Hello,

We sell small self-balancing cars to schools and hobby builders, and we need a two-wheel drive kit for them: two geared DC motors with encoders, their wheels and cables, and whatever holds them to the car. We expect 20,000 kits a year. The kit ships as loose parts, and a pupil puts it together with a screwdriver and a key from the bag.

The car puts 1.5 kg on the kit and runs indoors on dry floors. At 7.4 V each wheel should turn at 275 rpm without load, give 0.07 N m for as long as asked, and reach 0.25 N m at stall. Our driver board cuts a stalled motor within 2 seconds. Wheels are 65 mm across. For balancing we need at least 1,000 counts per wheel turn; the encoder rail is 3.3 to 5 V.

The finished drive may be 190 mm wide over the wheels and weigh 300 g with cables. Keep 12 mm free between its mount and the floor. If one motor fails, it must come out without disturbing the other.

It has to fit what we already have:
- chassis plates with either four M3 holes at 72 x 19 mm or four M2 holes at 87 x 16 mm;
- the usual 25 mm gear motor mounts, as we sell the motors as spares: 7 mm boss standing 2.5 mm out, two M3 threads on a 17 mm circle, 4 mm shaft 12 mm long with a flat 3.5 mm across;
- wheels with the common 12 mm hex;
- six-way plugs of 2 mm pitch at the motor, bare wire ends at our board.

The wheels should look bright metallic red.

The maker builds small gear motors. Assembly is by hand at benches with arbor presses, one person to a bench.

Regards

**Design reasoning**

**What the wheels ask for**

The car puts 15 N on the mount, so 7.5 N on each wheel. At 0.07 N m a 32.5 mm wheel radius gives 2.2 N of push, 4.3 N for both. With up to 0.3 kg for the kit itself, that holds the car on a slope of about 14 degrees, before rolling losses. Stall gives 0.25 / 0.0325 = 7.7 N a wheel, about as much as a rubber tyre can put down under 7.5 N. So stall torque is a load that every piece from rotor to tyre really sees.

**Two motors on one line**

A balancing car wants both wheels on one axis. Side by side, the motors would make a narrower drive but set the wheels off line, so I put them back to back. The 190 mm limit then governs motor length.

Two separate angle brackets would leave the alignment to the chassis holes. One U of sheet, with a motor inside each ear, carries both faces in one piece. Its inside length follows from taking out one motor past the other. A motor reaches 48 mm behind its face and its shaft 12 mm in front. The deepest features are the cable sockets, and these lie on opposite sides of the centre line; next come the encoder sensors at 47.5 mm. Withdrawing a shaft therefore needs 12 + 47.5 + 48 = 107.5 mm, and I give 108. With 2 mm sheet the bracket is 112 mm long.

The shaft sits 17 mm above the underside: 12.5 mm of gearbox radius, 2 mm of web and 2.5 mm free. At the chassis holes the gearbox curves away and leaves at least 4 mm for screw heads. Those screws go in before the motors.

The web is worst loaded at the M3 holes: 7.5 N x 36.9 mm = 277 N mm on a net section of 20.6 x 2 mm, or 20 MPa. Aluminium 5052-H32 yields near 190 MPa, and it bends at an inside radius of 2 mm. At this volume a progressive die pierces, trims and bends it.

**Getting 34 to 1 inside 25 mm**

A short can, 24.4 mm across and 18.5 mm long, holds a three-pole rotor with 180 turns a coil. I reckon on 3.8 ohms and 6.9 mN m per ampere. At 275 rpm and 34:1 the rotor does 9,350 rpm and its back voltage is 979 rad/s x 0.0069 = 6.8 V. The remaining 0.6 V drives about 0.17 A of no-load current.

Four meshes of 10:24 would give 33:1. At module 0.4, though, such a wheel on its pin 6.8 mm off centre reaches 11.9 mm, and the housing's bore radius is 11.5. Module 0.35 would fit, but the last mesh would be stressed about 25% higher. I take five meshes: 12:22, 12:20, 10:22, 10:22 and 10:23, together 34.01:1. The first has module 0.35, the others 0.4. Four cluster gears alternate on two 2 mm pins, and the largest wheel reaches 11.26 mm.

With 0.93 for each mesh the train passes 0.70, and 0.17 A goes to drag. At 0.6 A: (0.6 - 0.17) x 6.9 x 34 x 0.70 = 71 mN m, just above the 70 needed. At stall the current is 7.4 / 3.8 = 1.95 A, and the same sum gives 292 mN m cold.

The last mesh takes 0.25 N m / 4.6 mm = 54 N at the stall torque asked for, or 54 / (3 x 0.4 x 0.2) = 225 MPa at the pinion's tooth roots; hardened, its steel yields above 1,000 MPa. The gears are 42CrMo4, moulded from powder, sintered and, except for the pressed-on motor pinion, hardened. In each cluster the pinion runs right up to its wheel, where a hob would have no run-out.

**An overhung wheel on a 4 mm shaft**

The tyre's middle is 18.9 mm outside the gearbox face. A single front bush with a 7 mm bore length and 0.03 mm of play would let the shaft tilt by about 0.25 degrees. I add a cross wall in the housing with a second bush on a 2 mm journal, which halves that. The wheel then loads the front bush with 7.5 x 29.1 / 9.15 = 24 N and the inner one with 16 N. The front bush sees 24 / (4 x 7.1) = 0.85 MPa; the inner one, with 10 N from the teeth, 26 / (2 x 2.6) = 5 MPa at 0.03 m/s. That is 0.15 MPa m/s of the usual 1.8, so oil-filled sintered bronze does, and ball bearings gain nothing. The front bush is also the 7 mm boss that the mounts expect.

The two bushes must line up. The front plate's spigot is turned with its bush seat and has 0.02 mm of play in the housing, whose front bore and inner seat are likewise cut in one chucking. The last pinion passes through a window in the cross wall to reach the output gear.

Front plate, housing and motor plate are zinc die castings, which gives thin walls, bosses and recesses in one shot. They need draft, and machining where something locates or where the wall is too thin to cast. The output shaft is hardened 420 stainless steel.

**Counting turns**

Eleven pole pairs on the wheel shaft would give 44 counts. On the rotor they give 11 x 4 x 34.01 = 1,496. A 22-pole rubber-bonded magnet disc is stretched onto the rotor's rear end and passes two Hall latches, three and a quarter pole pairs apart for quadrature. An optical disc would need a cover against dust. The round board stands on the motor's end cap, is soldered to the motor terminals and carries the six-way socket, turned up and away from the web. No cable passes a moving joint.

**Shaft to hex, hex to road**

The 4 mm shaft and the 12 mm hex need a coupling. I turn it from 12 mm hexagon brass bar, with two M4 set screws that take the bag's 2 mm key. It bottoms on the shaft 0.6 mm clear of the motor screws' heads, so a pupil can't push it too far.

The rim is ABS, which takes paint well, here a gloss metallic red. A solid tyre would be heavy, so the tyre is hollow natural rubber over a foam ring, which rim and crown squeeze by about a quarter. Foam and beads together drive it.

**Bench order and service**

Bought parts include the dowel pins, ferrite arcs, commutator, sensors, connectors and screws. The gearbox stacks from the front plate: bush, pins, shim, output shaft with its gear, housing, four clusters, two sleeves, then the motor. Two M2 x 20 screws from the front close it. The shim's thickness sets the shaft's end play. The board and the magnet disc go on the motor before it joins the gearbox.

The user screws each motor into its ear, then fits coupling, wheel and plug. One spare of each user screw goes in the bag. The gearbox can be opened again; the motor can't, as its can is staked over the end cap, so worn brushes mean a new motor.

**Check against the brief**

- Width: met, 171.8 mm over the wheels' outer faces.
- Mass: about 265 g with cables, estimated; to be weighed.
- Wheels: met, 65 mm.
- Floor clearance: met, 32.5 - 17 = 15.5 mm under the bracket; a chassis plate below it takes its own thickness from that.
- Payload: met for strength in the bracket, at 20 MPa, in the 4 mm shaft, at 7.5 N x 20 mm / 6.3 mm³ = 24 MPa, and in its 2 mm journal, where the teeth add 34 N at stall, at 50 N x 1.7 mm / 0.75 mm³ = 113 MPa. Hardened 420 yields above 1,000 MPa. The rim's spokes and bush wear are to be tested; the overhung load falls on the front bush's outer edge.
- 275 rpm, 0.07 N m and 0.25 N m: calculated, to be tested. The mesh and drag losses are my assumptions, and 0.07 N m has next to no margin at 0.6 A. The winding's heat at that current, 0.6² x 4.5 = 1.6 W at 70 C, needs a long run. With those 4.5 ohms the stall torque is only 0.24 N m, a miss when warm: the coils need slightly thicker wire, which takes the cold stall current just past the socket's 2 A at 7.4 V too.
- Counts: met, 1,496. The sensors take 3.3 to 5 V.
- One motor out past the other: met at nominal sizes, once its wheel and coupling are off and its plug is pulled. Only 0.5 mm is to spare lengthwise, and ears bent 1 degree inward use that up (2 x 15 mm x tan 1°). So the bracket must grow by a millimetre or two, for which the width has room, and the ears' bend angle and the sensors' soldered height must be held; to be tested on the first kits.
- Chassis holes (72 x 19 and 87 x 16 mm), motor face (boss 7 x 2.5 mm, M3 on 17 mm), shaft (4 x 12 mm, flat 3.5 mm across), 12 mm hex, six-way 2 mm plug and bare wire ends: met. The chassis screws aren't in the kit yet; their length needs your plates' thickness.
- Metallic red: met by the rim's finish.

Weak spots: tooth backlash and pin play add up to an estimated 2 degrees at the wheel, which the balancing control will feel; whether yours copes is still to be asked. There is no thermal cut-out, so the motor depends on your driver's 2 second cut. Freshly charged cells at 8.4 V stall it at 2.2 A, above the socket's 2 A rating; this stays open until you say whether your driver can limit the current. Only the plates' spigots keep the grease in.

design.py (build123d, millimetres) builds the pieces and their assembly, and ends with product, the parts list, where each made piece names the folder of its shop programs. Its other words: bodies: what moves as one, the first standing still; rolls: how it runs on the floor; cables: drawn only; order: each copy with the way it comes from, and how far; show: about six seconds of the product at work; along: threaded on before the wire is fixed; beside: lies by the product; part_of: the larger machine; carries: the load of its use; yearly: how many are made in a year; spec: the ratings, loads, sizes and flows of such a product; tools: tool points with their payload. Part 1 of 2:

FILE: design.py
"""Two-wheel drive kit: two -310 gear motors with Hall encoders on a U bracket, hex couplings and 65 mm wheels."""

from math import acos, atan2, cos, degrees, hypot, pi, radians, sin, tan

from build123d import *


# ---------------------------------------------------------------- bracket
BRACKET_L, BRACKET_W, SHEET = 112, 27, 2  # either gear motor goes in and out past the other
BEND_R = 2  # the least radius of 5052-H32
EAR_AXIS = 17  # shaft above the underside
EAR_BORE, EAR_HOLE = 8.2, 3.4  # pass the boss and M3 screws
WEB_HOLES = [(3.2, 72, 19), (2.4, 87, 16)]  # diameter, pitch along, pitch across

# ---------------------------------------------------------------- gearbox
# In a gear motor z runs from the front face toward the encoder, and x through the two M3 holes.
BOX_D, BOX_L, BOX_BORE = 25, 23, 23
FACE_PCD = 17  # GM25 face: two M3 holes at 17, boss 7 x 2.5
FRONT_T, REAR_T = 4, 3  # the M3 screws go through the front plate and end flush with it
REAR_Z = BOX_L - REAR_T
LIP_H, LIP_W = 0.8, 1.1
SPIGOT_PLAY, PILOT_PLAY = 0.15, 0.02  # on the diameter: a cast or moulded spigot; the front plate's turned one, which lines up the two output bushes
WALL_Z, WALL_T = 9.2, 2  # cross wall of the housing
WINDOW_D = 5.8  # passes the last pinion
DRAFT, CORE_DRAFT = 1, 3
CASE_SEAT, CASE_SCREW_L, CASE_BOSS_H = 2.4, 20, 1.6
HEAD_RECESS, M2_CLEAR = 4.6, 2.4  # for ISO 7045 M2
PIN_D, PIN_L, PIN_Z, PIN_BOSS_D = 2, 20, 2.2, 3.8
PIN_PRESS, PIN_SLIP, GEAR_BORE = 1.98, 2.05, 2.03  # a pin's seat, its steadying holes, and the gears that run on it in grease
POCKET_DEPTH = 1.5
BUSH_D, BUSH_PROUD, BUSH_FLANGE_D, FLANGE_T = 7, 2.5, 8, 0.6
INNER_BUSH_D, INNER_FLANGE_D = 4.5, 6
PRESS, CLOSES, RUN = 0.03, 0.02, 0.03  # on the diameter: a bush's interference, what its bore loses as it is pressed in, and the play that is left
FACE_GAP, END_PLAY, LEAD_IN = 0.05, 0.1, 0.2  # between faces that slide; at each end of the output shaft; chamfers
SHIM_T = 0.3  # a thinner or thicker shim sets the output shaft's end play
SHAFT_D, SHAFT_PROUD, FLAT_L, FLAT_ACROSS = 4, 12, 8, 3.5  # 4 mm D shaft
COLLAR_D, JOURNAL_D, KNURL_D = 5, 2, 4.08
SLEEVE_D, SLEEVE_BORE = 3.2, 2.1

# ---------------------------------------------------------------- gear train, 34.01 to 1
PRESSURE_ANGLE, BACKLASH, ROOT_FILLET = 20, 0.04, 0.38  # the fillet in modules
# module, teeth, profile shift
MOTOR_PINION, OUTPUT_GEAR = (0.35, 12, 0.4), (0.4, 23, -0.35)
SMALL_PINION, LARGE_WHEEL = (0.4, 10, 0.35), (0.4, 22, -0.35)
PIN_A_R, PIN_B_R, PIN_GAP, PIN_A_ANGLE = 6.2, 6.6, 6.4, 30
PIN_B_ANGLE = PIN_A_ANGLE - degrees(acos((PIN_A_R**2 + PIN_B_R**2 - PIN_GAP**2) / (2 * PIN_A_R * PIN_B_R)))
PIN_A = (PIN_A_R * cos(radians(PIN_A_ANGLE)), PIN_A_R * sin(radians(PIN_A_ANGLE)))
PIN_B = (PIN_B_R * cos(radians(PIN_B_ANGLE)), PIN_B_R * sin(radians(PIN_B_ANGLE)))
# pin, pinion, wheel, z of the pinion's end, length of the pinion, width of the wheel; the wheels pass each other at 0.5
CLUSTERS = {
    4: (PIN_B, SMALL_PINION, LARGE_WHEEL, 4.85, 6.75, 1.8),
    3: (PIN_A, SMALL_PINION, LARGE_WHEEL, 11.25, 2.65, 1.4),
    2: (PIN_B, SMALL_PINION, (0.4, 20, -0.3), 13.45, 2.35, 1.2),
    1: (PIN_A, (0.4, 12, 0.3), (0.35, 22, 0.4), 15.35, 2.15, 1.2),
}
OUTPUT_Z, OUTPUT_W = FRONT_T + FLANGE_T + SHIM_T + END_PLAY, 3
PINION_Z, PINION_W = 17.5, 3.2
STACK_PLAY = 0.3  # along each pin, in all
SLEEVE_Z = {k: sum(CLUSTERS[k][3:]) + FACE_GAP for k in (1, 2)}
SLEEVE_L = {k: REAR_Z - z - (STACK_PLAY - 3 * FACE_GAP) for k, z in SLEEVE_Z.items()}

# ---------------------------------------------------------------- motor, 310 size
# Three coils of 180 turns in delta, with 40 microwebers in a tooth: 3.8 ohms and 6.9 mN m an ampere. At 7.4 V the wheel turns at 275 rpm free
# and at 200 rpm under 0.07 N m (0.6 A)
CAN_D, CAN_L, CAN_T, CAN_R = 24.4, 18.5, 1, 1.8
CAN_END, CAN_BORE = BOX_L + CAN_L, CAN_D - 2 * CAN_T
NOSE_D, NOSE_H, NOSE_R, NOSE_SEAT = 6.5, 1.7, 0.2, 6.55  # the can's nose in the motor plate's reamed seat sets the first mesh
CAN_PCD, CAN_SEAT, CAN_SCREW_L = 17, 2, 4  # two M2 screws
BURR_D, BURR_H = 2.7, 0.55  # collars pushed up from the metal of their own holes give them four turns of thread
LANCE_Y, LANCE_R, LANCE_SHOULDER, LANCE_NOSE, LANCE_PLAY = 9, 0.3, 0.7, 1, 0.2  # two lances in the floor stop and clock the magnets
CAP_SEAT_D, CAP_SEAT_L, CAP_TIGHT = 22.8, 3, 0.08  # the step in the can's mouth, and the end cap's interference in it
NOTCH_W, NOTCH_H, NOTCH_X, KEY_PLAY = 1.5, 0.8, -2, 0.05  # two notches in the rim, off its middle so that the cap goes in one way only
STAKES, STAKE_ANGLE, STAKE_ARC, STAKE_H, STAKE_IN = 6, 106, 14, 2, 0.5
ROTOR_D, ROTOR_END = 2, 47.2
ROTOR_PRESS, ROTOR_RUN, ROTOR_KNURL = 1.97, 2.03, 2.1  # bores that grip and that pass the ground ends; the knurl between them
ROTOR_BUSH_D, ROTOR_BUSH_L, ROTOR_FLANGE_D = 4.5, 2.6, 7.6
WASHER_D, WASHER_T, ROTOR_FLOAT = 3.8, 0.25, 0.3  # the rotor's thrust washers and its whole end play
LAMINATIONS, LAMINATION_T = 14, 0.5
CORE_D, CORE_HUB_D, SHOE_R, TOOTH_W, SLOT_W = 16.8, 5, 7.1, 3.5, 2.4  # the magnets drive a tooth to 1.7 T
PEG_D, PEG_H, PEG_R = 0.8, 0.25, 7.55  # half-sheared pegs lock each lamination to the next
INSULATOR_T, LINER_L, LINER_PLAY, INSULATOR_HUB_D, END_TURN = 0.5, 3.3, 0.03, 4.7, 1.5
KEYWAY_W, KEYWAY_R, LEG_L, LEG_T = 1, 1.75, 1.4, 0.8  # the commutator's three legs stand in keyways of the insulator's hub
FLOOR_Z, THRUST_GAP = BOX_L + CAN_T, WASHER_T + ROTOR_FLOAT / 2
ARMATURE_Z = FLOOR_Z + FLANGE_T + THRUST_GAP
STACK_Z, STACK_L = ARMATURE_Z + END_TURN + INSULATOR_T, LAMINATIONS * LAMINATION_T
COIL_FROM, COIL_SIDE, LEAD_D, LEAD_L, HOOK_L = 2.45, 1.8, 0.3, 2.2, 1.3
STACK_SLACK = 0.3  # under the commutator, which is pressed to a gauge from the front hub: the stack's height doesn't count in the end play
COMMUTATOR_Z = STACK_Z + STACK_L + INSULATOR_T + END_TURN + STACK_SLACK
COMMUTATOR_D, COMMUTATOR_L, TANG_R, TANG_W, TANG_T = 4, 3.1, 4, 0.8, 0.5
MAGNET_L, MAGNET_BORE, MAGNET_GAP, GLUE = 8, 18, 6, 0.05  # no more ferrite than the can carries, at 1.65 T
MAGNET_Z = STACK_Z + (STACK_L - MAGNET_L) / 2
SPRING_WIRE, SPRING_LEG, SPRING_Y = 0.6, 4.5, 9.8
CAP_Z = COMMUTATOR_Z + COMMUTATOR_L + THRUST_GAP
CAP_T, CAP_SKIRT_T, CAP_SKIRT_GAP, CAP_BOSS_D, CAP_PAD_D = 1.3, 1, 1.4, 7, 4  # the skirt ends clear of the magnets and their springs
CAP_BORE, RIBS, RIB_R, RIB_BITE = ROTOR_BUSH_D - 0.02, 6, 0.4, 0.12  # nylon takes a tighter fit; crush ribs grip the rear bush where the bore comes out wide
TROUGH_W, TROUGH_CLEAR, TROUGH_WALL = 1.4, 0.3, 0.8  # takes the socket's tails at their full length
TERMINAL_R, TERMINAL_T, TERMINAL_W, TERMINAL_HEAD, TERMINAL_L, BARB = 8.6, 1, 1.6, 2.4, 4.2, 0.1
LEAF_T, LEAF_W, LEAF_ROOT, LEAF_R, LEAF_L, LEAF_ANGLE = 0.1, 1.5, 1.7, 1, 12.6, 19  # the arm runs on past the carbon as a tail
LEAF_PRELOAD = 12  # degrees: 1.5 mm and 0.13 N at the carbon, half of that when it is three quarters worn
LEAF_Z = COMMUTATOR_Z + COMMUTATOR_L - LEAF_W - 0.2
CARBON_W = 1.8
SPREADER_W, SPREADER_Y, SPREADER_FROM, SPREADER_TO = 1, 5.2, -0.8, 4.4  # two slots in the cap, for 0.8 mm pins that draw the tails apart

# ---------------------------------------------------------------- encoder; on the board x points to the socket
BOARD_ANGLE, BOARD_Z, BOARD_T, BOARD_D = 135, 42, 1.2, 24
TAB_L, TAB_W, BOARD_BORE = 14, 14.6, 7.2
LEAD_HOLE, TERMINAL_HOLE, LEAD_PROUD = 0.75, 2.1, 0.5  # the latches' leads are cropped before the board goes on
FIELD_ANGLE = BOARD_ANGLE + LEAF_ANGLE  # the magnets lie on the brushes' line
POLE_PAIRS = 11
HALL_ANGLE = 180 - 3.25 * 360 / POLE_PAIRS / 2  # three and a quarter pole pairs apart, for quadrature
HALL_R, HALL_PITCH, HALL_LIFT, HALL_H = 8.6, 1.27, 1.2, 3.1
DISC_D, DISC_T = 14, 3
DISC_BORE = 1.9  # the rubber-bonded disc stretches by 5% onto the shaft
SOCKET_X, WAYS, PITCH, TAIL_L = 8, 6, 2, 3.4  # JST PH, six ways
SOCKET_W, SOCKET_H, SOCKET_L, MOUTH_W, MOUTH_H, MOUTH_L = 13.9, 4.8, 6, 12.7, 3.6, 4.9
PLUG_GRIP, PLUG_TIGHT, WIRE_D = 2.2, 0.04, 1.3
WAY_Y = [(k - (WAYS - 1) / 2) * PITCH for k in range(WAYS)]

# ---------------------------------------------------------------- coupling and wheel; z runs outward
COUPLING_L, HEX_AF, HEX_L, BARREL_D = 18, 12, 6.5, 11.5  # 12 mm wheel hex
SET_SCREW_Z = 4
COUPLING_BORE_L = 8.4  # the shaft bottoms in it with the barrel 0.6 clear of the motor screws' heads
COUPLING_CORE, COUPLING_THREAD_L = 3.3, 8  # M4 for the wheel screw
WHEEL_W, RIM_D, RIM_FLANGE_T = 26, 52.5, 1.5
SEAT_R, SEAT_W, WELL_R, RIM_WALL = 24.4, 3.5, 23.4, 1.4
SPOKES, SPOKE_ROOT_R, SPOKE_TIP_W, SPOKE_HUB_W, SPOKE_DRAFT = 10, 1.3, 1.0, 2.2, 1.2
SPOKE_UNDER_HUB, SPOKE_UNDER_RIM, HUB_TOP = 17, 20, 24
HUB_R, HUB_END, HUB_WELL_R, HUB_FLOOR, HUB_FLOOR_T, HUB_HOLE = 8.2, 11.2, 5.4, 17.5, 1.8, 4.2
SOCKET_AF, SOCKET_DRAFT, SOCKET_LEAD = 12.2, 0.6, 0.3  # takes the 12 mm hex
SOCKET_CORNER_R, SOCKET_FLOOR_R = 0.8, RIM_WALL / 2
LAND_R, RELIEF = 4.6, 0.4  # the coupling seats on a land, round which the floor is sunk so that its fillet stays clear
TYRE_D, SHOULDER_R = 65, 3.2
TYRE_WALL, CROWN_T, BEAD_STRETCH = 2.3, 2.9, 0.7  # the beads are drawn as moulded, 3% under their seats
TREAD_PITCHES, TREAD_DEPTH, SIPE_W = 36, 0.7, 0.7
WAVES, WAVE_OFFSET, WAVE_SWING, WAVE_W, RING_OFFSET = 12, 2, 0.5, 1.1, 7.5
FOAM_OD, FOAM_ID, FOAM_W = 63.5, 47, 15  # drawn free; rim and crown squeeze it by 26%, and it drives the tyre with the beads
AXLE_Z = TYRE_D / 2

# ---------------------------------------------------------------- loose parts
WAFER_D, WAFER_T, MOTOR_SCREW_L = 7, 1, 6
PAN_D, PAN_T, WHEEL_SCREW_L = 7, 2.6, 8
SET_SCREW_L = 4
KEY_AF, KEY_LONG, KEY_SHORT, KEY_R = 2, 51, 17, 3  # along its middle: ISO 2936, 52 by 18 over all
HANK_L, HANK_W, TIE_R, TIE_D, CORE_WIRE_D, STRIP_L = 68, 8.5, 4.4, 1.3, 0.5, 3

UP = (Align.CENTER, Align.CENTER, Align.MIN)
DOWN = (Align.CENTER, Align.CENTER, Align.MAX)


def polar(r, angle):
    return r * cos(radians(angle)), r * sin(radians(angle))


def lean(height, angle=DRAFT):
    return height * tan(radians(angle))


def half_section(*points):
    """A closed outline of (radius, z), to be revolved about z. A third figure rounds that corner."""
    with BuildSketch(Plane.XZ) as section:
        Polygon(*[p[:2] for p in points], align=None)
        for r, z, radius in (p for p in points if len(p) == 3):
            fillet(section.vertices().sort_by_distance((r, z, 0))[0], radius)
    return section.sketch


def tube_section(bore, outside, length, edge):
    """Half section of a ring with all four edges broken."""
    a, b = bore / 2, outside / 2
    return half_section((a + edge / 2, 0), (b - edge, 0), (b, edge), (b, length - edge), (b - edge, length), (a + edge / 2, length), (a, length - edge / 2), (a, edge / 2))


def tip_radius(gear):
    module, teeth, shift = gear
    return module * (teeth / 2 + 1 + shift)


def gear_outline(gear, z=0):
    """Involute spur teeth with rounded roots, the first one on +x."""
    module, teeth, shift = gear
    alpha = radians(PRESSURE_ANGLE)
    pitch, tip = module * teeth / 2, tip_radius(gear)
    base, root = pitch * cos(alpha), tip - 2.25 * module
    thickness = module * (pi / 2 + 2 * shift * tan(alpha)) - BACKLASH / 2

    def half_angle(r):
        roll = acos(min(base / r, 1))
        return degrees(thickness / (2 * pitch) + tan(alpha) - alpha - tan(roll) + roll)

    radius = ROOT_FILLET * module
    blend, foot = root + radius, half_angle(root + radius) + degrees(radius / root)
    start = max(base, blend)
    flank = [start + (tip - start) * share for share in (0, 0.15, 0.4, 0.7, 1)]
    step = 360 / teeth
    with BuildLine() as tooth:
        for side in (-1, 1):
            points = [polar(r, side * half_angle(r)) for r in flank]
            ThreePointArc(*points[:3])
            ThreePointArc(*points[2:])
            TangentArc(polar(root, side * foot), polar(blend, side * half_angle(blend)), tangent=polar(1, side * (foot - 90)))
            if start > blend:
                Line(polar(blend, side * half_angle(blend)), points[0])
        ThreePointArc(polar(tip, -half_angle(tip)), (tip, 0), polar(tip, half_angle(tip)))
        ThreePointArc(polar(root, foot), polar(root, step / 2), polar(root, step - foot))
    with BuildSketch(Plane.XY.offset(z)) as outline:
        make_face([Rot(Z=k * step) * edge for k in range(teeth) for edge in tooth.edges()])
    return outline.sketch


# ================================================================ bracket


def make_bracket():
    with BuildPart() as bracket:
        with BuildSketch(Plane.XZ) as side:
            height = EAR_AXIS + BRACKET_W / 2
            Rectangle(BRACKET_L, height, align=(Align.CENTER, Align.MIN))
            fillet(side.vertices().group_by(Axis.Y)[0], BEND_R + SHEET)
            with Locations((0, SHEET)):
                RectangleRounded(BRACKET_L - 2 * SHEET, 2 * height, BEND_R, align=(Align.CENTER, Align.MIN), mode=Mode.SUBTRACT)
        extrude(amount=BRACKET_W / 2, both=True)
        with BuildSketch(Plane.YZ):
            with Locations((0, EAR_AXIS)):
                Rectangle(2 * BRACKET_W, BRACKET_W, align=(Align.CENTER, Align.MIN))
                Circle(BRACKET_W / 2, mode=Mode.SUBTRACT)
                Circle(EAR_BORE / 2)
                with PolarLocations(FACE_PCD / 2, 4):
                    Circle(EAR_HOLE / 2)
        extrude(amount=BRACKET_L, both=True, mode=Mode.SUBTRACT)
        for d, along, across in WEB_HOLES:
            with GridLocations(along, across, 2, 2):
                Cylinder(d / 2, SHEET, align=UP, mode=Mode.SUBTRACT)
    return bracket.part


# ================================================================ gearbox

MOUNT_HOLES = [polar(FACE_PCD / 2, a) for a in (0, 180)]
CASE_HOLES = [polar(FACE_PCD / 2, a) for a in (90, 270)]
CAN_HOLES = [polar(CAN_PCD / 2, a) for a in (0, 180)]
LIP_R, PILOT_R, PILOT_STOCK, PILOT_EDGE = (BOX_BORE - SPIGOT_PLAY) / 2, (BOX_BORE - PILOT_PLAY) / 2, 0.3, 0.15
PIN_HOLE_DEPTH = FRONT_T + LIP_H - PIN_Z + 0.5


def front_plate_casting():
    """The front plate as it leaves the die, which parts at the face that the housing sits on."""
    r, lip, top = BOX_D / 2, PILOT_R + PILOT_STOCK, FRONT_T + LIP_H
    with BuildPart() as plate:
        revolve(half_section((0, 0), (r - lean(FRONT_T), 0, 0.4), (r, FRONT_T), (lip, FRONT_T), (lip - 0.05, top), (LIP_R - LIP_W + 0.1, top), (LIP_R - LIP_W, FRONT_T), (0, FRONT_T)), Axis.Z)
        with Locations(*[(*p, FRONT_T) for p in (PIN_A, PIN_B)]):
            Cone(PIN_BOSS_D / 2, PIN_BOSS_D / 2 - lean(LIP_H, CORE_DRAFT), LIP_H, align=UP)
        with BuildSketch(Plane.XY.offset(FRONT_T)):
            with PolarLocations(7.6, 2, 137, 86, endpoint=True):
                SlotOverall(6.4, 4.4, rotation=90)
        extrude(amount=-POCKET_DEPTH, taper=2 * CORE_DRAFT, mode=Mode.SUBTRACT)
        with Locations(*CASE_HOLES):
            Cone(HEAD_RECESS / 2 + lean(CASE_SEAT, 4), HEAD_RECESS / 2, CASE_SEAT, align=UP, mode=Mode.SUBTRACT)
        with Locations(*MOUNT_HOLES):
            Cone(1.15, 1.15 - lean(CASE_SEAT, 4), CASE_SEAT, align=UP, mode=Mode.SUBTRACT)
        Cone(BUSH_D / 2 - 0.5, BUSH_D / 2 - 0.5 + lean(FRONT_T, CORE_DRAFT), FRONT_T, align=UP, mode=Mode.SUBTRACT)
    return plate.part


def make_front_plate():
    """The spigot is turned true to the bush's seat."""
    top = FRONT_T + LIP_H
    with BuildPart() as plate:
        add(front_plate_casting())
        revolve(half_section((PILOT_R, FRONT_T), (BOX_D, FRONT_T), (BOX_D, top), (PILOT_R - PILOT_EDGE, top), (PILOT_R, top - PILOT_EDGE)), Axis.Z, mode=Mode.SUBTRACT)
        with Locations((0, 0, FRONT_T)):
            CounterSinkHole(BUSH_D / 2, BUSH_D / 2 + 0.2, counter_sink_angle=90)
        with Locations(*MOUNT_HOLES):
            Cylinder(1.5, FRONT_T, align=UP, mode=Mode.SUBTRACT)
        with Locations(*CASE_HOLES):
            Cylinder(M2_CLEAR / 2, FRONT_T, align=UP, mode=Mode.SUBTRACT)
        with Locations(*[(*p, FRONT_T + LIP_H) for p in (PIN_A, PIN_B)]):
            CounterSinkHole(PIN_PRESS / 2, PIN_D / 2 + 0.2, PIN_HOLE_DEPTH, 90)
        with Locations(*[(*p, FRONT_T + LIP_H - PIN_HOLE_DEPTH) for p in (PIN_A, PIN_B)]):
            Cone(0, PIN_PRESS / 2, 0.55, align=DOWN, mode=Mode.SUBTRACT)
    return plate.part


def make_gear_housing():
    r, bore, edge = BOX_D / 2, BOX_BORE / 2, 0.15
    with BuildPart() as housing:
        revolve(half_section((0, WALL_Z), (bore, WALL_Z, 0.2), (bore, FRONT_T + edge), (bore + edge, FRONT_T), (r - edge, FRONT_T), (r, FRONT_T + edge), (r, REAR_Z - edge), (r - edge, REAR_Z),
                             (bore + edge, REAR_Z), (bore, REAR_Z - edge), (bore, WALL_Z + WALL_T, 0.2), (0, WALL_Z + WALL_T)), Axis.Z)
        for at, d in (((0, 0), INNER_BUSH_D), (PIN_A, PIN_SLIP)):
            with Locations(Pos(*at, WALL_Z) * Rot(X=180)):
                CounterSinkHole(d / 2, d / 2 + LEAD_IN, counter_sink_angle=90)
        with BuildSketch(Plane.XY.offset(WALL_Z)):
            with Locations(PIN_B):
                Circle(WINDOW_D / 2)
            with Locations(*CASE_HOLES):
                Circle(M2_CLEAR / 2)
        extrude(amount=WALL_T, mode=Mode.SUBTRACT)
    return housing.part


def motor_plate_casting():
    """The motor plate as it leaves the die, which parts at the face that the housing sits on."""
    r, top = BOX_D / 2, REAR_Z - LIP_H
    with BuildPart() as plate:
        revolve(half_section((0, BOX_L), (r - lean(REAR_T), BOX_L, 0.4), (r, REAR_Z), (LIP_R, REAR_Z), (LIP_R - 0.05, top), (LIP_R - LIP_W + 0.1, top), (LIP_R - LIP_W, REAR_Z), (0, REAR_Z)), Axis.Z)
        with Locations(*[(*p, REAR_Z) for p in CASE_HOLES]):
            Cone(2.1, 2.1 + lean(CASE_BOSS_H, CORE_DRAFT), CASE_BOSS_H, align=DOWN)
        with Locations(*[(*p, top) for p in CAN_HOLES]):
            Cone(2.15 + lean(BOX_L - CAN_SEAT - top, CORE_DRAFT), 2.15, BOX_L - CAN_SEAT - top, align=UP, mode=Mode.SUBTRACT)
        with BuildSketch(Plane.XY.offset(REAR_Z)):
            with PolarLocations(7.4, 2, 135, 180):
                SlotOverall(5.6, 4, rotation=90)
        extrude(amount=POCKET_DEPTH, taper=2 * CORE_DRAFT, mode=Mode.SUBTRACT)
        with Locations((0, 0, REAR_Z)):
            Cone(NOSE_D / 2 - 0.4 + lean(REAR_T, CORE_DRAFT), NOSE_D / 2 - 0.4, REAR_T, align=UP, mode=Mode.SUBTRACT)
    return plate.part


def make_motor_plate():
    with BuildPart() as plate:
        add(motor_plate_casting())
        with Locations(Pos(0, 0, BOX_L)):
            CounterSinkHole(NOSE_SEAT / 2, NOSE_SEAT / 2 + 0.3, counter_sink_angle=90)
        with Locations(*[Pos(*p, REAR_Z) * Rot(X=180) for p in (PIN_A, PIN_B)]):
            CounterSinkHole(PIN_SLIP / 2, PIN_SLIP / 2 + 0.2, counter_sink_angle=90)
        with BuildSketch(Plane.XY.offset(BOX_L)):
            with Locations(*CASE_HOLES):
                Circle(1)
            with Locations(*CAN_HOLES):
                Circle(M2_CLEAR / 2)
        extrude(amount=-REAR_T - CASE_BOSS_H, mode=Mode.SUBTRACT)
    return plate.part


def flanged_section(bore, outside, length, flange):
    """Half section of a sintered bush before it is pressed in: the flange's seat at z = 0, the body below it."""
    a, b = (bore + CLOSES) / 2, (outside + PRESS) / 2
    return half_section((a + 0.1, -length), (b - 0.2, -length), (b, 0.2 - length), (b, 0), (flange / 2, 0), (flange / 2, FLANGE_T), (a + 0.1, FLANGE_T), (a, FLANGE_T - 0.1), (a, 0.1 - length))


def make_output_bush():
    with BuildPart() as bush:
        revolve(flanged_section(SHAFT_D, BUSH_D, FRONT_T + BUSH_PROUD, BUSH_FLANGE_D), Axis.Z)
    return bush.part


def make_inner_bush():
    with BuildPart() as bush:
        revolve(flanged_section(JOURNAL_D, INNER_BUSH_D, WALL_T, INNER_FLANGE_D), Axis.Z)
    return bush.part


COLLAR_Z, JOURNAL_Z, JOURNAL_END = OUTPUT_Z + OUTPUT_W, WALL_Z - FLANGE_T - END_PLAY, WALL_Z + WALL_T - 0.1


def make_output_shaft():
    """The gear's seat is knurled."""
    r, seat, journal = (SHAFT_D - RUN) / 2, KNURL_D / 2, (JOURNAL_D - RUN) / 2
    with BuildPart() as shaft:
        revolve(half_section((0, -SHAFT_PROUD), (r - LEAD_IN, -SHAFT_PROUD), (r, LEAD_IN - SHAFT_PROUD), (r, OUTPUT_Z), (seat, OUTPUT_Z + 0.2), (seat, COLLAR_Z), (COLLAR_D / 2, COLLAR_Z), (COLLAR_D / 2, JOURNAL_Z),
                             (journal, JOURNAL_Z), (journal, JOURNAL_END - 0.2), (journal - 0.2, JOURNAL_END), (0, JOURNAL_END)), Axis.Z)
        with Locations((0, FLAT_ACROSS - r, -SHAFT_PROUD)):
            Box(SHAFT_D, 1, FLAT_L, align=(Align.CENTER, Align.MIN, Align.MIN), mode=Mode.SUBTRACT)
    return shaft.part


def pressed_gear(teeth, width, bore):
    with BuildPart() as gear:
        extrude(gear_outline(teeth), width, dir=(0, 0, 1))
        with Locations((0, 0, width)):
            CounterSinkHole(bore / 2, bore / 2 + LEAD_IN, counter_sink_angle=90)
    return gear.part


def make_output_gear():
    return pressed_gear(OUTPUT_GEAR, OUTPUT_W, SHAFT_D)


def cluster(stage):
    """A pinion and its wheel in one piece."""
    _, pinion, wheel, _, length, width = CLUSTERS[stage]
    with BuildPart() as gear:
        extrude(gear_outline(pinion), length, dir=(0, 0, 1))
        extrude(gear_outline(wheel, length), width, dir=(0, 0, 1))
        with Locations(Rot(X=180)):
            CounterSinkHole(GEAR_BORE / 2, GEAR_BORE / 2 + LEAD_IN, counter_sink_angle=90)
    return gear.part


def make_first_gear():
    return cluster(1)


def make_second_gear():
    return cluster(2)


def make_third_gear():
    return cluster(3)


def make_fourth_gear():
    return cluster(4)


def make_motor_pinion():
    return pressed_gear(MOTOR_PINION, PINION_W, ROTOR_PRESS)


def sleeve(length):
    with BuildPart() as tube:
        Cylinder(SLEEVE_D / 2, length, align=UP)
        Hole(SLEEVE_BORE / 2)
    return tube.part


def make_short_sleeve():
    return sleeve(SLEEVE_L[1])


def make_long_sleeve():
    return sleeve(SLEEVE_L[2])


# ================================================================ motor


BURR_HOLES = [polar(CAN_PCD / 2, a - FIELD_ANGLE) for a in (0, 180)]
LANCE_W, LANCE_STOP = MAGNET_GAP + 2 * LANCE_SHOULDER, MAGNET_Z - BOX_L
LANCE_ROOT = LANCE_Y + CAN_T + LANCE_R
LANCE_FLAT = pi / 2 * (LANCE_R + 0.4 * CAN_T) + LANCE_STOP - CAN_T - LANCE_R  # unbent, from the root to the shoulders
CAP_SEAT_Z = CAN_L - CAP_SEAT_L


def lance_windows():
    """What the two lances leave open in the floor; the motor plate covers it."""
    with BuildSketch() as windows:
        with PolarLocations(LANCE_ROOT, 2, 90):
            Rectangle(LANCE_FLAT, LANCE_W, align=(Align.MAX, Align.CENTER))
            Rectangle(LANCE_FLAT + LANCE_NOSE, MAGNET_GAP - LANCE_PLAY, align=(Align.MAX, Align.CENTER))
    return windows.sketch


def lance():
    """Bent up from the floor on +y. Both magnets stand on its shoulders, with its nose between them."""
    with BuildPart() as tab:
        with BuildSketch(Plane.YZ) as side:
            for inset, mode in ((0, Mode.ADD), (CAN_T, Mode.SUBTRACT)):
                with Locations((LANCE_Y + inset, inset)):
                    RectangleRounded(CAN_D, CAN_D, CAN_T + LANCE_R - inset, align=(Align.MIN, Align.MIN), mode=mode)
            Rectangle(LANCE_ROOT, LANCE_STOP + LANCE_NOSE, align=(Align.MIN, Align.MIN), mode=Mode.INTERSECT)
        extrude(amount=LANCE_W / 2, both=True)
        with Locations((0, LANCE_Y, LANCE_STOP)):
            with GridLocations(MAGNET_GAP - LANCE_PLAY + LANCE_W, 1, 2, 1):
                Box(LANCE_W, 3 * CAN_T, LANCE_NOSE, align=UP, mode=Mode.SUBTRACT)
    return tab.part


def can_shell():
    """The can as drawn, with its outer floor at z = 0 and the magnets' line on x."""
    r, nose, seat = CAN_D / 2, NOSE_D / 2, CAP_SEAT_D / 2
    with BuildPart() as can:
        revolve(half_section((nose - CAN_T, -NOSE_H), (nose, -NOSE_H), (nose, 0, NOSE_R), (r, 0, CAN_R), (r, CAN_L), (seat, CAN_L), (seat, CAP_SEAT_Z), (r - CAN_T, CAP_SEAT_Z),
                             (r - CAN_T, CAN_T, CAN_R - CAN_T), (nose - CAN_T, CAN_T, NOSE_R + CAN_T)), Axis.Z)
        with Locations(*BURR_HOLES):
            Cylinder(BURR_D / 2, CAN_T + BURR_H, align=UP)
            Cylinder(1, CAN_T + BURR_H, align=UP, mode=Mode.SUBTRACT)
        extrude(lance_windows(), LANCE_STOP, mode=Mode.SUBTRACT)
        with PolarLocations(0, 2):
            add(lance())
        with Locations((NOTCH_X, 0, CAN_L)):
            Box(NOTCH_W, 2 * CAN_D, NOTCH_H, align=DOWN, mode=Mode.SUBTRACT)
    return can.part


def stake(inner, outer, shift, top, margin=0):
    """A piece of the rim between two radii, whose upper edge leans in by shift; margin widens it, in degrees."""
    with BuildPart() as piece:
        revolve(half_section((inner, top - STAKE_H), (outer, top - STAKE_H), (outer - shift, top), (inner - shift, top)), Axis.Z, STAKE_ARC + 2 * margin)
    return Rot(Z=STAKE_ANGLE - margin) * piece.part


def make_can():
    """Six places of the rim are staked in over the end cap."""
    with BuildPart() as can:
        add(can_shell())
        with PolarLocations(0, STAKES):
            add(stake(CAN_BORE / 2, CAN_D, 0, CAN_L), mode=Mode.SUBTRACT)
            add(stake(CAP_SEAT_D / 2, CAN_D / 2, STAKE_IN, CAN_L))
    return can.part


def make_rotor_bush():
    with BuildPart() as bush:
        revolve(flanged_section(ROTOR_RUN, ROTOR_BUSH_D, ROTOR_BUSH_L, ROTOR_FLANGE_D), Axis.Z)
    return bush.part


def make_stator_magnet():
    with BuildPart() as magnet:
        with BuildSketch():
            Circle(CAN_BORE / 2 - GLUE)
            Circle(MAGNET_BORE / 2, mode=Mode.SUBTRACT)
            with Locations((MAGNET_GAP / 2, 0)):
                Rectangle(CAN_D, CAN_D, align=(Align.MIN, Align.CENTER), mode=Mode.INTERSECT)
        extrude(amount=MAGNET_L)
    return magnet.part


SPRING_R = (MAGNET_GAP - SPRING_WIRE) / 2 + 0.1  # presses the arcs apart and against the can


def make_magnet_spring():
    with BuildPart() as spring:
        with BuildLine(Plane.XZ):
            Line((SPRING_R, 0), (SPRING_R, SPRING_LEG))
            CenterArc((0, SPRING_LEG), SPRING_R, 0, 180)
            Line((-SPRING_R, SPRING_LEG), (-SPRING_R, 0))
        with BuildSketch():
            with Locations((SPRING_R, 0)):
                Circle(SPRING_WIRE / 2)
        sweep()
    return spring.part


ROTOR_L = ROTOR_END - PINION_Z
KNURL_FROM, KNURL_TO = ARMATURE_Z + 0.5 - PINION_Z, COMMUTATOR_Z + COMMUTATOR_L - 0.5 - PINION_Z


def make_rotor_shaft():
    """Knurled under the insulators, the stack and the commutator."""
    with BuildPart() as shaft:
        Cylinder(ROTOR_D / 2, ROTOR_L, align=UP)
        chamfer(shaft.edges().filter_by(GeomType.CIRCLE), 0.2)
        with Locations((0, 0, KNURL_FROM)):
            Cylinder(ROTOR_KNURL / 2, KNURL_TO - KNURL_FROM, align=UP)
    return shaft.part


def pole_outline(skin=0):
    """Three teeth with their shoes, the first on +x; skin moves the walls of the slots inward."""
    with BuildSketch() as poles:
        Circle(CORE_D / 2)
        Circle(SHOE_R - skin, mode=Mode.SUBTRACT)
        with PolarLocations(0, 3, 60):
            Rectangle(CORE_D, SLOT_W, align=(Align.MIN, Align.CENTER), mode=Mode.SUBTRACT)
        with PolarLocations(0, 3):
            Rectangle(SHOE_R + 0.3, TOOTH_W + 2 * skin, align=(Align.MIN, Align.CENTER))
        Circle(CORE_HUB_D / 2 + skin)
        fillet(poles.vertices().filter_by(lambda v: hypot(v.X, v.Y) > CORE_HUB_D), 0.3 if skin < INSULATOR_T else 0.1)
    return poles.sketch


PEGS = [polar(PEG_R, 120 * k) for k in range(3)]


def make_lamination():
    with BuildPart() as lamination:
        extrude(pole_outline(), LAMINATION_T)
        Hole(ROTOR_RUN / 2)
        with Locations(*PEGS):
            Cylinder(PEG_D / 2, LAMINATION_T + PEG_H, align=UP)
            Cylinder(PEG_D / 2, PEG_H, align=UP, mode=Mode.SUBTRACT)
    return lamination.part


LINER = LINER_PLAY + INSULATOR_T  # from the steel to the winding
INSULATOR_R = SHOE_R - 0.05  # just inside the shoes


def make_insulator():
    """Lies on the stack's end at z = 0. Its liners reach down the slots and clock it, its fences hold the end turns in, and the front one's hub takes the end thrust."""
    with BuildPart() as insulator:
        with BuildSketch(Plane.XY.offset(-LINER_L)):
            add(pole_outline(LINER))
            Circle(INSULATOR_R, mode=Mode.INTERSECT)
        extrude(amount=LINER_L + INSULATOR_T + END_TURN)
        extrude(pole_outline(LINER_PLAY), LINER_L, dir=(0, 0, -1), mode=Mode.SUBTRACT)
        with BuildSketch(Plane.XY.offset(INSULATOR_T)):
            Circle(SHOE_R - LINER)
            Circle(INSULATOR_HUB_D / 2, mode=Mode.SUBTRACT)
            with PolarLocations(KEYWAY_R, 3, 60):
                Rectangle(LEG_T, KEYWAY_W, align=(Align.MIN, Align.CENTER))
        extrude(amount=END_TURN, mode=Mode.SUBTRACT)
        Hole(ROTOR_D / 2)
    return insulator.part


def make_coil():
    """Wound round the lined tooth on +x, with the stack's middle at z = 0; each end is hooked round a commutator tang and soldered there."""
    inner_w, inner_l = TOOTH_W + 2 * LINER + 0.02, STACK_L + 2 * INSULATOR_T
    tang = COMMUTATOR_Z + TANG_T / 2 - STACK_Z - STACK_L / 2
    with BuildPart() as coil:
        with BuildSketch(Plane.YZ.offset(COIL_FROM)):
            RectangleRounded(inner_w + 2 * COIL_SIDE, inner_l + 2 * END_TURN - 0.1, END_TURN)
            Rectangle(inner_w, inner_l, mode=Mode.SUBTRACT)
        extrude(amount=SHOE_R - COIL_FROM)
        Cylinder(SHOE_R - LINER - 0.05, 2 * inner_l, mode=Mode.INTERSECT)
        for side in (-1, 1):
            with Locations(Rot(Z=60 * side) * Pos(TANG_R - HOOK_L / 2, 0, tang)):
                with Locations((0, -side * (TANG_W / 4 + LEAD_D / 2), -LEAD_D / 2)):
                    Box(HOOK_L, TANG_W / 2 + LEAD_D, TANG_T + LEAD_D)
                Box(HOOK_L, TANG_W, TANG_T, mode=Mode.SUBTRACT)
                with Locations((0, -side * (TANG_W + LEAD_L) / 2)):
                    Box(LEAD_D, LEAD_L, LEAD_D)
                with Locations((0, -side * (TANG_W / 2 + LEAD_L - LEAD_D))):
                    Box(LEAD_D, LEAD_D, 1, align=DOWN)
    return coil.part


def make_commutator():
    with BuildPart() as commutator:
        Cylinder(COMMUTATOR_D / 2, COMMUTATOR_L, align=UP)
        chamfer(commutator.edges().sort_by(Axis.Z)[-1], 0.15)
        with PolarLocations(0, 3, 60):
            Box(TANG_R, TANG_W, TANG_T, align=(Align.MIN, Align.CENTER, Align.MIN))
        with PolarLocations(KEYWAY_R + KEY_PLAY, 3, 60):
            Box(LEG_T, KEYWAY_W - KEY_PLAY, LEG_L, align=(Align.MIN, Align.CENTER, Align.MAX))
        with PolarLocations(COMMUTATOR_D / 2, 3):
            Box(0.6, 0.2, COMMUTATOR_L, align=UP, mode=Mode.SUBTRACT)
        Hole(ROTOR_RUN / 2)
    return commutator.part


def ring(bore, outside, thickness):
    with BuildPart() as washer:
        Cylinder(outside / 2, thickness, align=UP)
        Hole(bore / 2)
    return washer.part


def make_varistor():
    return ring(COMMUTATOR_D + 0.2, 2 * TANG_R, 0.6)


def make_thrust_washer():
    return ring(2.1, WASHER_D, WASHER_T)


def make_shim():
    return ring(SHAFT_D, BUSH_FLANGE_D, SHIM_T)


CAP_R, BAND_R = (CAN_BORE - SPIGOT_PLAY) / 2, (CAP_SEAT_D + CAP_TIGHT) / 2
CAP_SKIRT = CAP_Z - MAGNET_Z - MAGNET_L - CAP_SKIRT_GAP
CAP_RIM = CAN_END - CAP_Z  # the can's edge, from the cap's inner face
CAP_SHOULDER, KEY_Z = CAP_RIM - CAP_SEAT_L, CAP_RIM - NOTCH_H + 0.1
KEYS = Rot(Z=LEAF_ANGLE) * Pos(NOTCH_X, 0)
TROUGH_Z = BOARD_Z + BOARD_T - TAIL_L - TROUGH_CLEAR - CAP_Z


def trough(wall=0):
    """The room for the socket's tails in the end cap; with a wall, the boss round it, which runs out into the skirt."""
    with BuildPart() as room:
        with BuildSketch(Plane.XY.offset(TROUGH_Z - wall)):
            with Locations((SOCKET_X, 0)):
                SlotCenterToCenter((WAYS - 1) * PITCH, TROUGH_W + 2 * wall, rotation=90)
                if wall:
                    Rectangle(CAP_R, (WAYS - 1) * PITCH, align=(Align.MIN, Align.CENTER))
            Circle(CAP_R - CAP_SKIRT_T / 2, mode=Mode.INTERSECT)
        extrude(amount=CAP_T - TROUGH_Z + wall)
    return room.part


def make_end_cap():
    """Inner face at z = 0, terminals on y. Its band is pressed down to the can's step, and two keys lie in the can's notches; the pads and the boss carry the board."""
    pad, recess = BOARD_Z - CAP_Z, ROTOR_FLANGE_D / 2 + 0.1
    with BuildPart() as cap:
        revolve(half_section((recess, 0), (CAP_R - CAP_SKIRT_T - 0.1, 0, 0.2), (CAP_R - CAP_SKIRT_T, -CAP_SKIRT), (CAP_R - 0.3, -CAP_SKIRT), (CAP_R - 0.05, 0.5 - CAP_SKIRT), (CAP_R, CAP_SHOULDER),
                             (BAND_R - 0.08, CAP_SHOULDER), (BAND_R, CAP_SHOULDER + 0.3), (BAND_R, CAP_T), (CAP_BOSS_D / 2 + 0.9, CAP_T, 0.25), (CAP_BOSS_D / 2 + 0.8, pad), (CAP_BOSS_D / 2, pad),
                             (CAP_BOSS_D / 2 - 0.05, pad + BOARD_T), (CAP_BORE / 2, pad + BOARD_T), (CAP_BORE / 2, FLANGE_T + LEAD_IN), (CAP_BORE / 2 + LEAD_IN, FLANGE_T), (recess, FLANGE_T)), Axis.Z)
        with Locations((0, 0, FLANGE_T + 2 * LEAD_IN)):
            with PolarLocations((ROTOR_BUSH_D + PRESS) / 2 - RIB_BITE + RIB_R, RIBS):
                Cylinder(RIB_R, pad + BOARD_T - FLANGE_T - 2 * LEAD_IN, align=UP)
        with Locations((0, TERMINAL_R, CAP_T), (0, -TERMINAL_R, CAP_T)):
            Cone(CAP_PAD_D / 2, CAP_PAD_D / 2 - 0.05, pad - CAP_T, align=UP)
        with Locations((0, TERMINAL_R), (0, -TERMINAL_R)):
            Box(TERMINAL_T, TERMINAL_W, pad, align=UP, mode=Mode.SUBTRACT)
        add(trough(TROUGH_WALL))
        add(trough(), mode=Mode.SUBTRACT)
        # ramps for the can's stakes, and the keys
        with PolarLocations(0, STAKES, LEAF_ANGLE):
            add(stake(CAP_SEAT_D / 2, CAN_D, STAKE_IN, CAP_RIM, 1), mode=Mode.SUBTRACT)
        with BuildSketch(Plane.XY.offset(KEY_Z)):
            Circle(CAN_D / 2 - 0.1)
            Circle(CAP_R - CAP_SKIRT_T, mode=Mode.SUBTRACT)
            with Locations(KEYS):
                Rectangle(NOTCH_W - KEY_PLAY, 2 * CAN_D, mode=Mode.INTERSECT)
        extrude(amount=CAP_RIM - KEY_Z)
        # a slot across the tail of each brush leaf
        with BuildSketch():
            with PolarLocations(0, 2, LEAF_ANGLE):
                with Locations(((SPREADER_FROM + SPREADER_TO) / 2, -SPREADER_Y)):
                    SlotCenterToCenter(SPREADER_TO - SPREADER_FROM, SPREADER_W)
        extrude(amount=pad, mode=Mode.SUBTRACT)
    return cap.part


TERMINAL_DROP = CAP_Z - LEAF_Z + 0.1


def make_terminal():
    """Flat in its own xy: the shoulder on y = 0, the solder tail toward +y, with two barbs that bite into the cap."""
    with BuildPart() as terminal:
        with BuildSketch() as flat:
            Rectangle(TERMINAL_HEAD, TERMINAL_DROP, align=(Align.CENTER, Align.MAX))
            Rectangle(TERMINAL_W, TERMINAL_L, align=(Align.CENTER, Align.MIN))
            fillet(flat.vertices().group_by(Axis.Y)[0] + flat.vertices().group_by(Axis.Y)[-1], 0.5)
            with Locations((0, 0.8)):
                Trapezoid(TERMINAL_W + 2 * BARB, 0.8, degrees(atan2(0.8, BARB)), align=(Align.CENTER, Align.MIN))
        extrude(amount=TERMINAL_T)
    return terminal.part


def make_brush_leaf():
    """The root lies on z = 0 up to x = 0; the free arm bends up from there."""
    with BuildPart() as leaf:
        with BuildSketch(Plane.XZ):
            with BuildLine():
                for radius in (LEAF_R, LEAF_R + LEAF_T):
                    root = Line((-LEAF_ROOT, LEAF_R + LEAF_T - radius), (0, LEAF_R + LEAF_T - radius))
                    bend = CenterArc((0, LEAF_R + LEAF_T), radius, -90, LEAF_ANGLE)
                    arm = PolarLine(bend @ 1, LEAF_L, LEAF_ANGLE)
                Line(root @ 0, (-LEAF_ROOT, LEAF_T))
                PolarLine(arm @ 1, LEAF_T, LEAF_ANGLE + 90)
            make_face()
        extrude(amount=LEAF_W / 2, both=True)
    return leaf.part


LEAF_START = TERMINAL_R + TERMINAL_HEAD / 2 - 0.1 - LEAF_ROOT
LEAF_REACH = (TERMINAL_T / 2 + LEAF_R + LEAF_T) * cos(radians(LEAF_ANGLE)) + LEAF_START * sin(radians(LEAF_ANGLE)) - LEAF_R - LEAF_T


def make_carbon_tip():
    """Drawn in its place on +x, between the commutator and the leaf."""
    with BuildPart() as carbon:
        Box(LEAF_REACH, CARBON_W, LEAF_W, align=(Align.MIN, Align.CENTER, Align.CENTER))
        Cylinder(COMMUTATOR_D / 2 + 0.01, LEAF_W, mode=Mode.SUBTRACT)
    return carbon.part


# ================================================================ encoder

HALL_PLACES = [Rot(Z=side * HALL_ANGLE) * Pos(HALL_R, 0) for side in (1, -1)]


def board_outline():
    with BuildSketch() as outline:
        Circle(BOARD_D / 2)
        Rectangle(TAB_L, TAB_W, align=(Align.MIN, Align.CENTER))
        fillet(outline.vertices().filter_by(lambda v: abs(abs(v.Y) - TAB_W / 2) < 0.01), 0.6)
        Circle(BOARD_BORE / 2, mode=Mode.SUBTRACT)
    return outline.sketch


def make_encoder_board():
    with BuildPart() as board:
        extrude(board_outline(), BOARD_T)
        with Locations(*[(SOCKET_X, y) for y in WAY_Y]):
            Hole(LEAD_HOLE / 2)
        with Locations(*HALL_PLACES):
            with GridLocations(1, HALL_PITCH, 1, 3):
                Hole(LEAD_HOLE / 2)
        with Locations((0, TERMINAL_R), (0, -TERMINAL_R)):
            Hole(TERMINAL_HOLE / 2)
    return board.part


def make_hall_latch():
    """TO-92S, standing on the board at z = 0, its bevelled face toward -x."""
    with BuildPart() as sensor:
        with BuildSketch(Plane.XY.offset(HALL_LIFT)) as body:
            with Locations((-0.2, 0)):
                Rectangle(1.5, 4)
            chamfer(body.vertices().group_by(Axis.X)[0], 0.6)
        extrude(amount=HALL_H)
        with Locations((0, 0, HALL_LIFT)):
            with GridLocations(1, HALL_PITCH, 1, 3):
                Box(0.45, 0.5, HALL_LIFT + BOARD_T + LEAD_PROUD, align=DOWN)
    return sensor.part


def make_encoder_magnet():
    with BuildPart() as disc:
        revolve(tube_section(DISC_BORE, DISC_D, DISC_T, 0.3), Axis.Z)
    return disc.part


SOCKET_BACK = 0.25
MOUTH_X = SOCKET_BACK + SOCKET_L
CONTACT = 0.5


def make_socket():
    """JST S6B-PH-K: the row of pins at x = 0, the mouth toward +x, on the board at z = 0."""
    with BuildPart() as socket:
        with Locations((SOCKET_BACK, 0)):
            Box(SOCKET_L, SOCKET_W, SOCKET_H, align=(Align.MIN, Align.CENTER, Align.MIN))
            with GridLocations(1, SOCKET_W - 0.7, 1, 2):
                Box(1.6, 0.7, SOCKET_H / 2, align=(Align.MAX, Align.CENTER, Align.MIN))
        with Locations((MOUTH_X, 0, SOCKET_H / 2)):
            Box(MOUTH_L, MOUTH_W, MOUTH_H, align=(Align.MAX, Align.CENTER, Align.CENTER), mode=Mode.SUBTRACT)
            Box(3.5, 4 * PITCH, SOCKET_H, align=(Align.MAX, Align.CENTER, Align.MIN), mode=Mode.SUBTRACT)
        with Locations(*[(0, y, SOCKET_H / 2 + CONTACT / 2) for y in WAY_Y]):
            Box(CONTACT, CONTACT, SOCKET_H / 2 + CONTACT / 2 + TAIL_L, align=DOWN)
            Box(4.5, CONTACT, CONTACT, align=(Align.MIN, Align.CENTER, Align.MAX))
    return socket.part


def make_plug():
    """JST PHR-6: the grip's shoulder at x = 0, the keyed nose toward -x."""
    with BuildPart() as plug:
        Box(MOUTH_L, MOUTH_W + PLUG_TIGHT, MOUTH_H + PLUG_TIGHT, align=(Align.MAX, Align.CENTER, Align.CENTER))
        Box(PLUG_GRIP, SOCKET_W, SOCKET_H - 0.4, align=(Align.MIN, Align.CENTER, Align.CENTER))
        with GridLocations(1, 4 * PITCH - 1, 1, 2):
            Box(3.3, 0.8, SOCKET_H / 2 - 0.2, align=(Align.MAX, Align.CENTER, Align.MIN))
        with Locations(*[(-MOUTH_L, y) for y in WAY_Y]):
            Box(3.6, CONTACT, CONTACT, align=(Align.MIN, Align.CENTER, Align.CENTER), mode=Mode.SUBTRACT)
        with Locations(*[(PLUG_GRIP, y) for y in WAY_Y]):
            Box(2, 1.5, 2.2, align=(Align.MAX, Align.CENTER, Align.CENTER), mode=Mode.SUBTRACT)
    return plug.part


# ================================================================ coupling and wheel

HEX_CORNER = HEX_AF / 2 / cos(radians(30))
HEX_CHAMFER = 0.6

def make_coupling():
    """The barrel's end at z = 0. A 4 mm bore from there with a flat floor for the shaft, an M4 thread from the hex end, two M4 set screws on y."""
    barrel, shoulder, thread = BARREL_D / 2, COUPLING_L - HEX_L, COUPLING_L - COUPLING_THREAD_L
    with BuildPart() as coupling:
        with BuildSketch():
            RegularPolygon(HEX_CORNER, 6)
        extrude(amount=COUPLING_L)
        revolve(half_section((SHAFT_D / 2 + 0.3, 0), (barrel - 0.3, 0), (barrel, 0.3), (barrel, shoulder, 0.2), (HEX_AF / 2 + 0.1, shoulder), (HEX_CORNER + 0.1, shoulder + HEX_CHAMFER),
                             (HEX_CORNER + 0.1, COUPLING_L - HEX_CHAMFER), (HEX_AF / 2 - 0.1, COUPLING_L), (2, COUPLING_L), (2, thread), (COUPLING_CORE / 2, thread),
                             (COUPLING_CORE / 2, COUPLING_BORE_L), (SHAFT_D / 2, COUPLING_BORE_L), (SHAFT_D / 2, 0.3)), Axis.Z, mode=Mode.INTERSECT)
        with BuildSketch(Plane.XZ):
            with Locations((0, SET_SCREW_Z)):
                Circle(2)
        extrude(amount=BARREL_D, both=True, mode=Mode.SUBTRACT)
    return coupling.part


RIM_R, BARREL_R, MOUTH_R = RIM_D / 2, WELL_R - RIM_WALL, SEAT_R - RIM_WALL + 0.1
SEAT_END = RIM_FLANGE_T + SEAT_W
HEX_FLOOR = HUB_FLOOR - HUB_FLOOR_T


def spoke_window():
    """The opening between two spokes at the wheel's outer face, about +x."""
    half, far, near = radians(180 / SPOKES), RIM_R, 9
    slope = (SPOKE_HUB_W - SPOKE_TIP_W) / 2 / (MOUTH_R - near)
    width_at = lambda r: SPOKE_HUB_W / 2 - slope * (r - near)
    apex = width_at(0) / (sin(half) + slope * cos(half))
    x, y = far * cos(half) + width_at(far) * sin(half), far * sin(half) - width_at(far) * cos(half)
    with BuildSketch(Plane.XY.offset(WHEEL_W)) as window:
        Polygon((apex, 0), (x, -y), (x + 2, 0), (x, y), align=None)
        fillet(window.vertices().sort_by(Axis.X)[0], SPOKE_ROOT_R)
    return window.sketch


def hex_socket():
    """The room for the coupling in the hub. Its round corners reach as far as sharp ones would, and so clear the coupling's."""
    flat = SOCKET_AF / 2 + lean(HEX_FLOOR - HUB_END, SOCKET_DRAFT)
    with BuildPart() as room:
        with BuildSketch(Plane.XY.offset(HUB_END)) as mouth:
            RegularPolygon(flat, 6, major_radius=False)
            fillet(mouth.vertices(), SOCKET_CORNER_R)
            with PolarLocations(flat / cos(radians(30)) - SOCKET_CORNER_R, 6):
                Circle(SOCKET_CORNER_R)
            fillet(mouth.vertices(), SOCKET_CORNER_R)
        extrude(amount=HEX_FLOOR + RELIEF - HUB_END, taper=SOCKET_DRAFT)
        fillet(room.edges().group_by(Axis.Z)[-1], SOCKET_FLOOR_R)
        with Locations((0, 0, HEX_FLOOR)):
            Cone(LAND_R, SOCKET_AF / 2 - SOCKET_FLOOR_R - 0.1, RELIEF, align=UP, mode=Mode.SUBTRACT)
    return room.part


def make_rim():
    """Inner face at z = 0."""
    top, spoke_end = WHEEL_W, SEAT_R - RIM_WALL / 2
    with BuildPart() as rim:
        # a crowned disc, cut into ten spokes
        with BuildSketch(Plane.XZ):
            with BuildLine():
                crown = ThreePointArc((HUB_WELL_R + 1, HUB_TOP), (16, top - 0.7), (spoke_end, top - 0.8))
                Polyline(crown @ 1, (spoke_end, SPOKE_UNDER_RIM + 1.2), (BARREL_R + 0.5, SPOKE_UNDER_RIM), (BARREL_R, SPOKE_UNDER_RIM), (HUB_R, SPOKE_UNDER_HUB), (HUB_WELL_R - 0.2, SPOKE_UNDER_HUB),
                         (HUB_WELL_R - 0.2, HUB_FLOOR), (HUB_WELL_R, HUB_TOP - 2.2), (HUB_WELL_R + 0.35, HUB_TOP - 2), (HUB_WELL_R + 0.4, HUB_TOP - 0.8), crown @ 0)
            make_face()
        revolve(axis=Axis.Z)
        window = extrude(spoke_window(), SPOKE_UNDER_HUB - top, taper=SPOKE_DRAFT, mode=Mode.PRIVATE)
        with PolarLocations(0, SPOKES, 180 / SPOKES):
            add(window, mode=Mode.SUBTRACT)
        # the barrel, with a bead seat and a flange at each side
        revolve(half_section((MOUTH_R, 0), (RIM_R, 0, 0.4), (RIM_R, RIM_FLANGE_T - 0.1), (SEAT_R, RIM_FLANGE_T), (SEAT_R, SEAT_END), (WELL_R + 0.3, SEAT_END + 1.5), (WELL_R, SPOKE_UNDER_RIM - 0.7),
                             (SEAT_R, top - SEAT_END), (SEAT_R, top - RIM_FLANGE_T), (RIM_R, top - RIM_FLANGE_T + 0.1), (RIM_R, top, 0.6), (RIM_R - 1.3, top, 0.4), (RIM_R - 1.7, top - 0.45), (MOUTH_R + 0.1, top - 0.55, 0.4),
                             (MOUTH_R, top - SEAT_END + 0.8), (BARREL_R, SPOKE_UNDER_RIM), (BARREL_R + 0.3, SEAT_END + 0.9), (MOUTH_R - 0.1, SEAT_END - 0.6)), Axis.Z)
        # the hub with its hex socket
        revolve(half_section((0, HUB_END), (HUB_R - lean(SPOKE_UNDER_HUB - HUB_END), HUB_END, 0.3), (HUB_R, SPOKE_UNDER_HUB), (HUB_R - 0.6, HUB_FLOOR), (0, HUB_FLOOR)), Axis.Z)
        add(hex_socket(), mode=Mode.SUBTRACT)
        hub_end = rim.faces().filter_by(Plane.XY).filter_by_position(Axis.Z, HUB_END - 0.1, HUB_END + 0.1)[0]
        chamfer(hub_end.inner_wires()[0].edges(), SOCKET_LEAD)
        with Locations((0, 0, HEX_FLOOR)):
            Cone(HUB_HOLE / 2, HUB_HOLE / 2 + lean(HUB_FLOOR_T), HUB_FLOOR_T, align=UP, mode=Mode.SUBTRACT)
    return rim.part


TYRE_R, BEAD_R = TYRE_D / 2, SEAT_R - BEAD_STRETCH
# the inside of the casing, from one bead to the crown
TYRE_HOLLOW = [(BEAD_R, SEAT_END - 0.6), (RIM_R, SEAT_END - 0.6, 0.8), (RIM_R + 1.4, TYRE_WALL, 0.8), (TYRE_R - CROWN_T, TYRE_WALL, 1)]


def both_sides(points):
    return points + [(r, WHEEL_W - z, *rest) for r, z, *rest in points[::-1]]


def wavy_groove():
    """The wall of one zigzag groove about the tread's middle, one wave of its twelve, a strip to be extruded along z."""
    steps, floor = 8, TYRE_R - TREAD_DEPTH
    wave = lambda r: Edge.make_spline([Vector(*polar(r, 360 / WAVES * k / steps), WAVE_SWING * cos(2 * pi * k / steps)) for k in range(steps + 1)], [Vector(0, 1, 0), Vector(*polar(1, 90 + 360 / WAVES), 0)])
    return Face.make_surface_from_curves(wave(floor), wave(TYRE_R + 0.5))


def make_tyre():
    floor, middle = TYRE_R - TREAD_DEPTH, WHEEL_W / 2
    outside = [(BEAD_R, RIM_FLANGE_T), (RIM_R + 0.1, RIM_FLANGE_T - 0.1), (RIM_R + 0.2, 0.3, 0.4), (TYRE_R - 4, 0, 5), (TYRE_R, 0.4, SHOULDER_R)]
    with BuildPart() as tyre:
        revolve(half_section(*both_sides(outside), *both_sides(TYRE_HOLLOW)[::-1]), Axis.Z)
        # two wavy grooves in the middle
        wave = Solid.extrude(wavy_groove(), (0, 0, WAVE_W))
        with Locations(*[(0, 0, middle + side * WAVE_OFFSET - WAVE_W / 2) for side in (-1, 1)]):
            with PolarLocations(0, WAVES):
                add(wave, mode=Mode.SUBTRACT)
        # a fine groove round each shoulder
        for z in (middle - RING_OFFSET, middle + RING_OFFSET):
            revolve(half_section((floor + 0.2, z - SIPE_W / 2), (TYRE_R + 1, z - SIPE_W / 2), (TYRE_R + 1, z + SIPE_W / 2), (floor + 0.2, z + SIPE_W / 2)), Axis.Z, mode=Mode.SUBTRACT)
        # slanted sipes on both sides of those, in a V
        with BuildSketch(Plane.YZ.offset(floor), mode=Mode.PRIVATE) as pitch:
            for side in (-1, 1):
                with Locations((-1.4, middle + side * (RING_OFFSET + 2.2))):
                    SlotOverall(5, SIPE_W, rotation=90 + side * 12)
                with Locations((1.4, middle + side * (RING_OFFSET - 1.6))):
                    SlotOverall(4.2, SIPE_W + 0.1, rotation=90 + side * 35)
        sipes = extrude(pitch.sketch, 2 * TREAD_DEPTH, mode=Mode.PRIVATE)
        with PolarLocations(0, TREAD_PITCHES, 2):
            add(sipes, mode=Mode.SUBTRACT)
    return tyre.part


def make_foam_ring():
    return ring(FOAM_ID, FOAM_OD, FOAM_W)


# ================================================================ bought screws, pin and key


def cross_recess(z, across):
    with BuildSketch(Plane.XY.offset(z)) as cross:
        Rectangle(across, across / 4)
        Rectangle(across / 4, across)
    return cross.sketch


def screw(d, length, head, height, crown, recess):
    """The face that bears is at z = 0, the shank points to -z."""
    with BuildPart() as part:
        revolve(half_section((0, -length), (0.38 * d, -length), (d / 2, 0.12 * d - length), (d / 2, 0), (head / 2, 0), (head / 2, height, crown), (0, height)), Axis.Z)
        extrude(cross_recess(height, recess), -0.55 * height, taper=8, mode=Mode.SUBTRACT)
    return part.part


def make_motor_screw():
    return screw(3, MOTOR_SCREW_L, WAFER_D, WAFER_T, 0.5, 3)


def make_wheel_screw():
    return screw(4, WHEEL_SCREW_L, PAN_D, PAN_T, 1.6, 3.6)


def make_case_screw():
    return screw(2, CASE_SCREW_L, 4, 1.6, 0.9, 2)


def make_can_screw():
    return screw(2, CAN_SCREW_L, 4, 1.6, 0.9, 2)
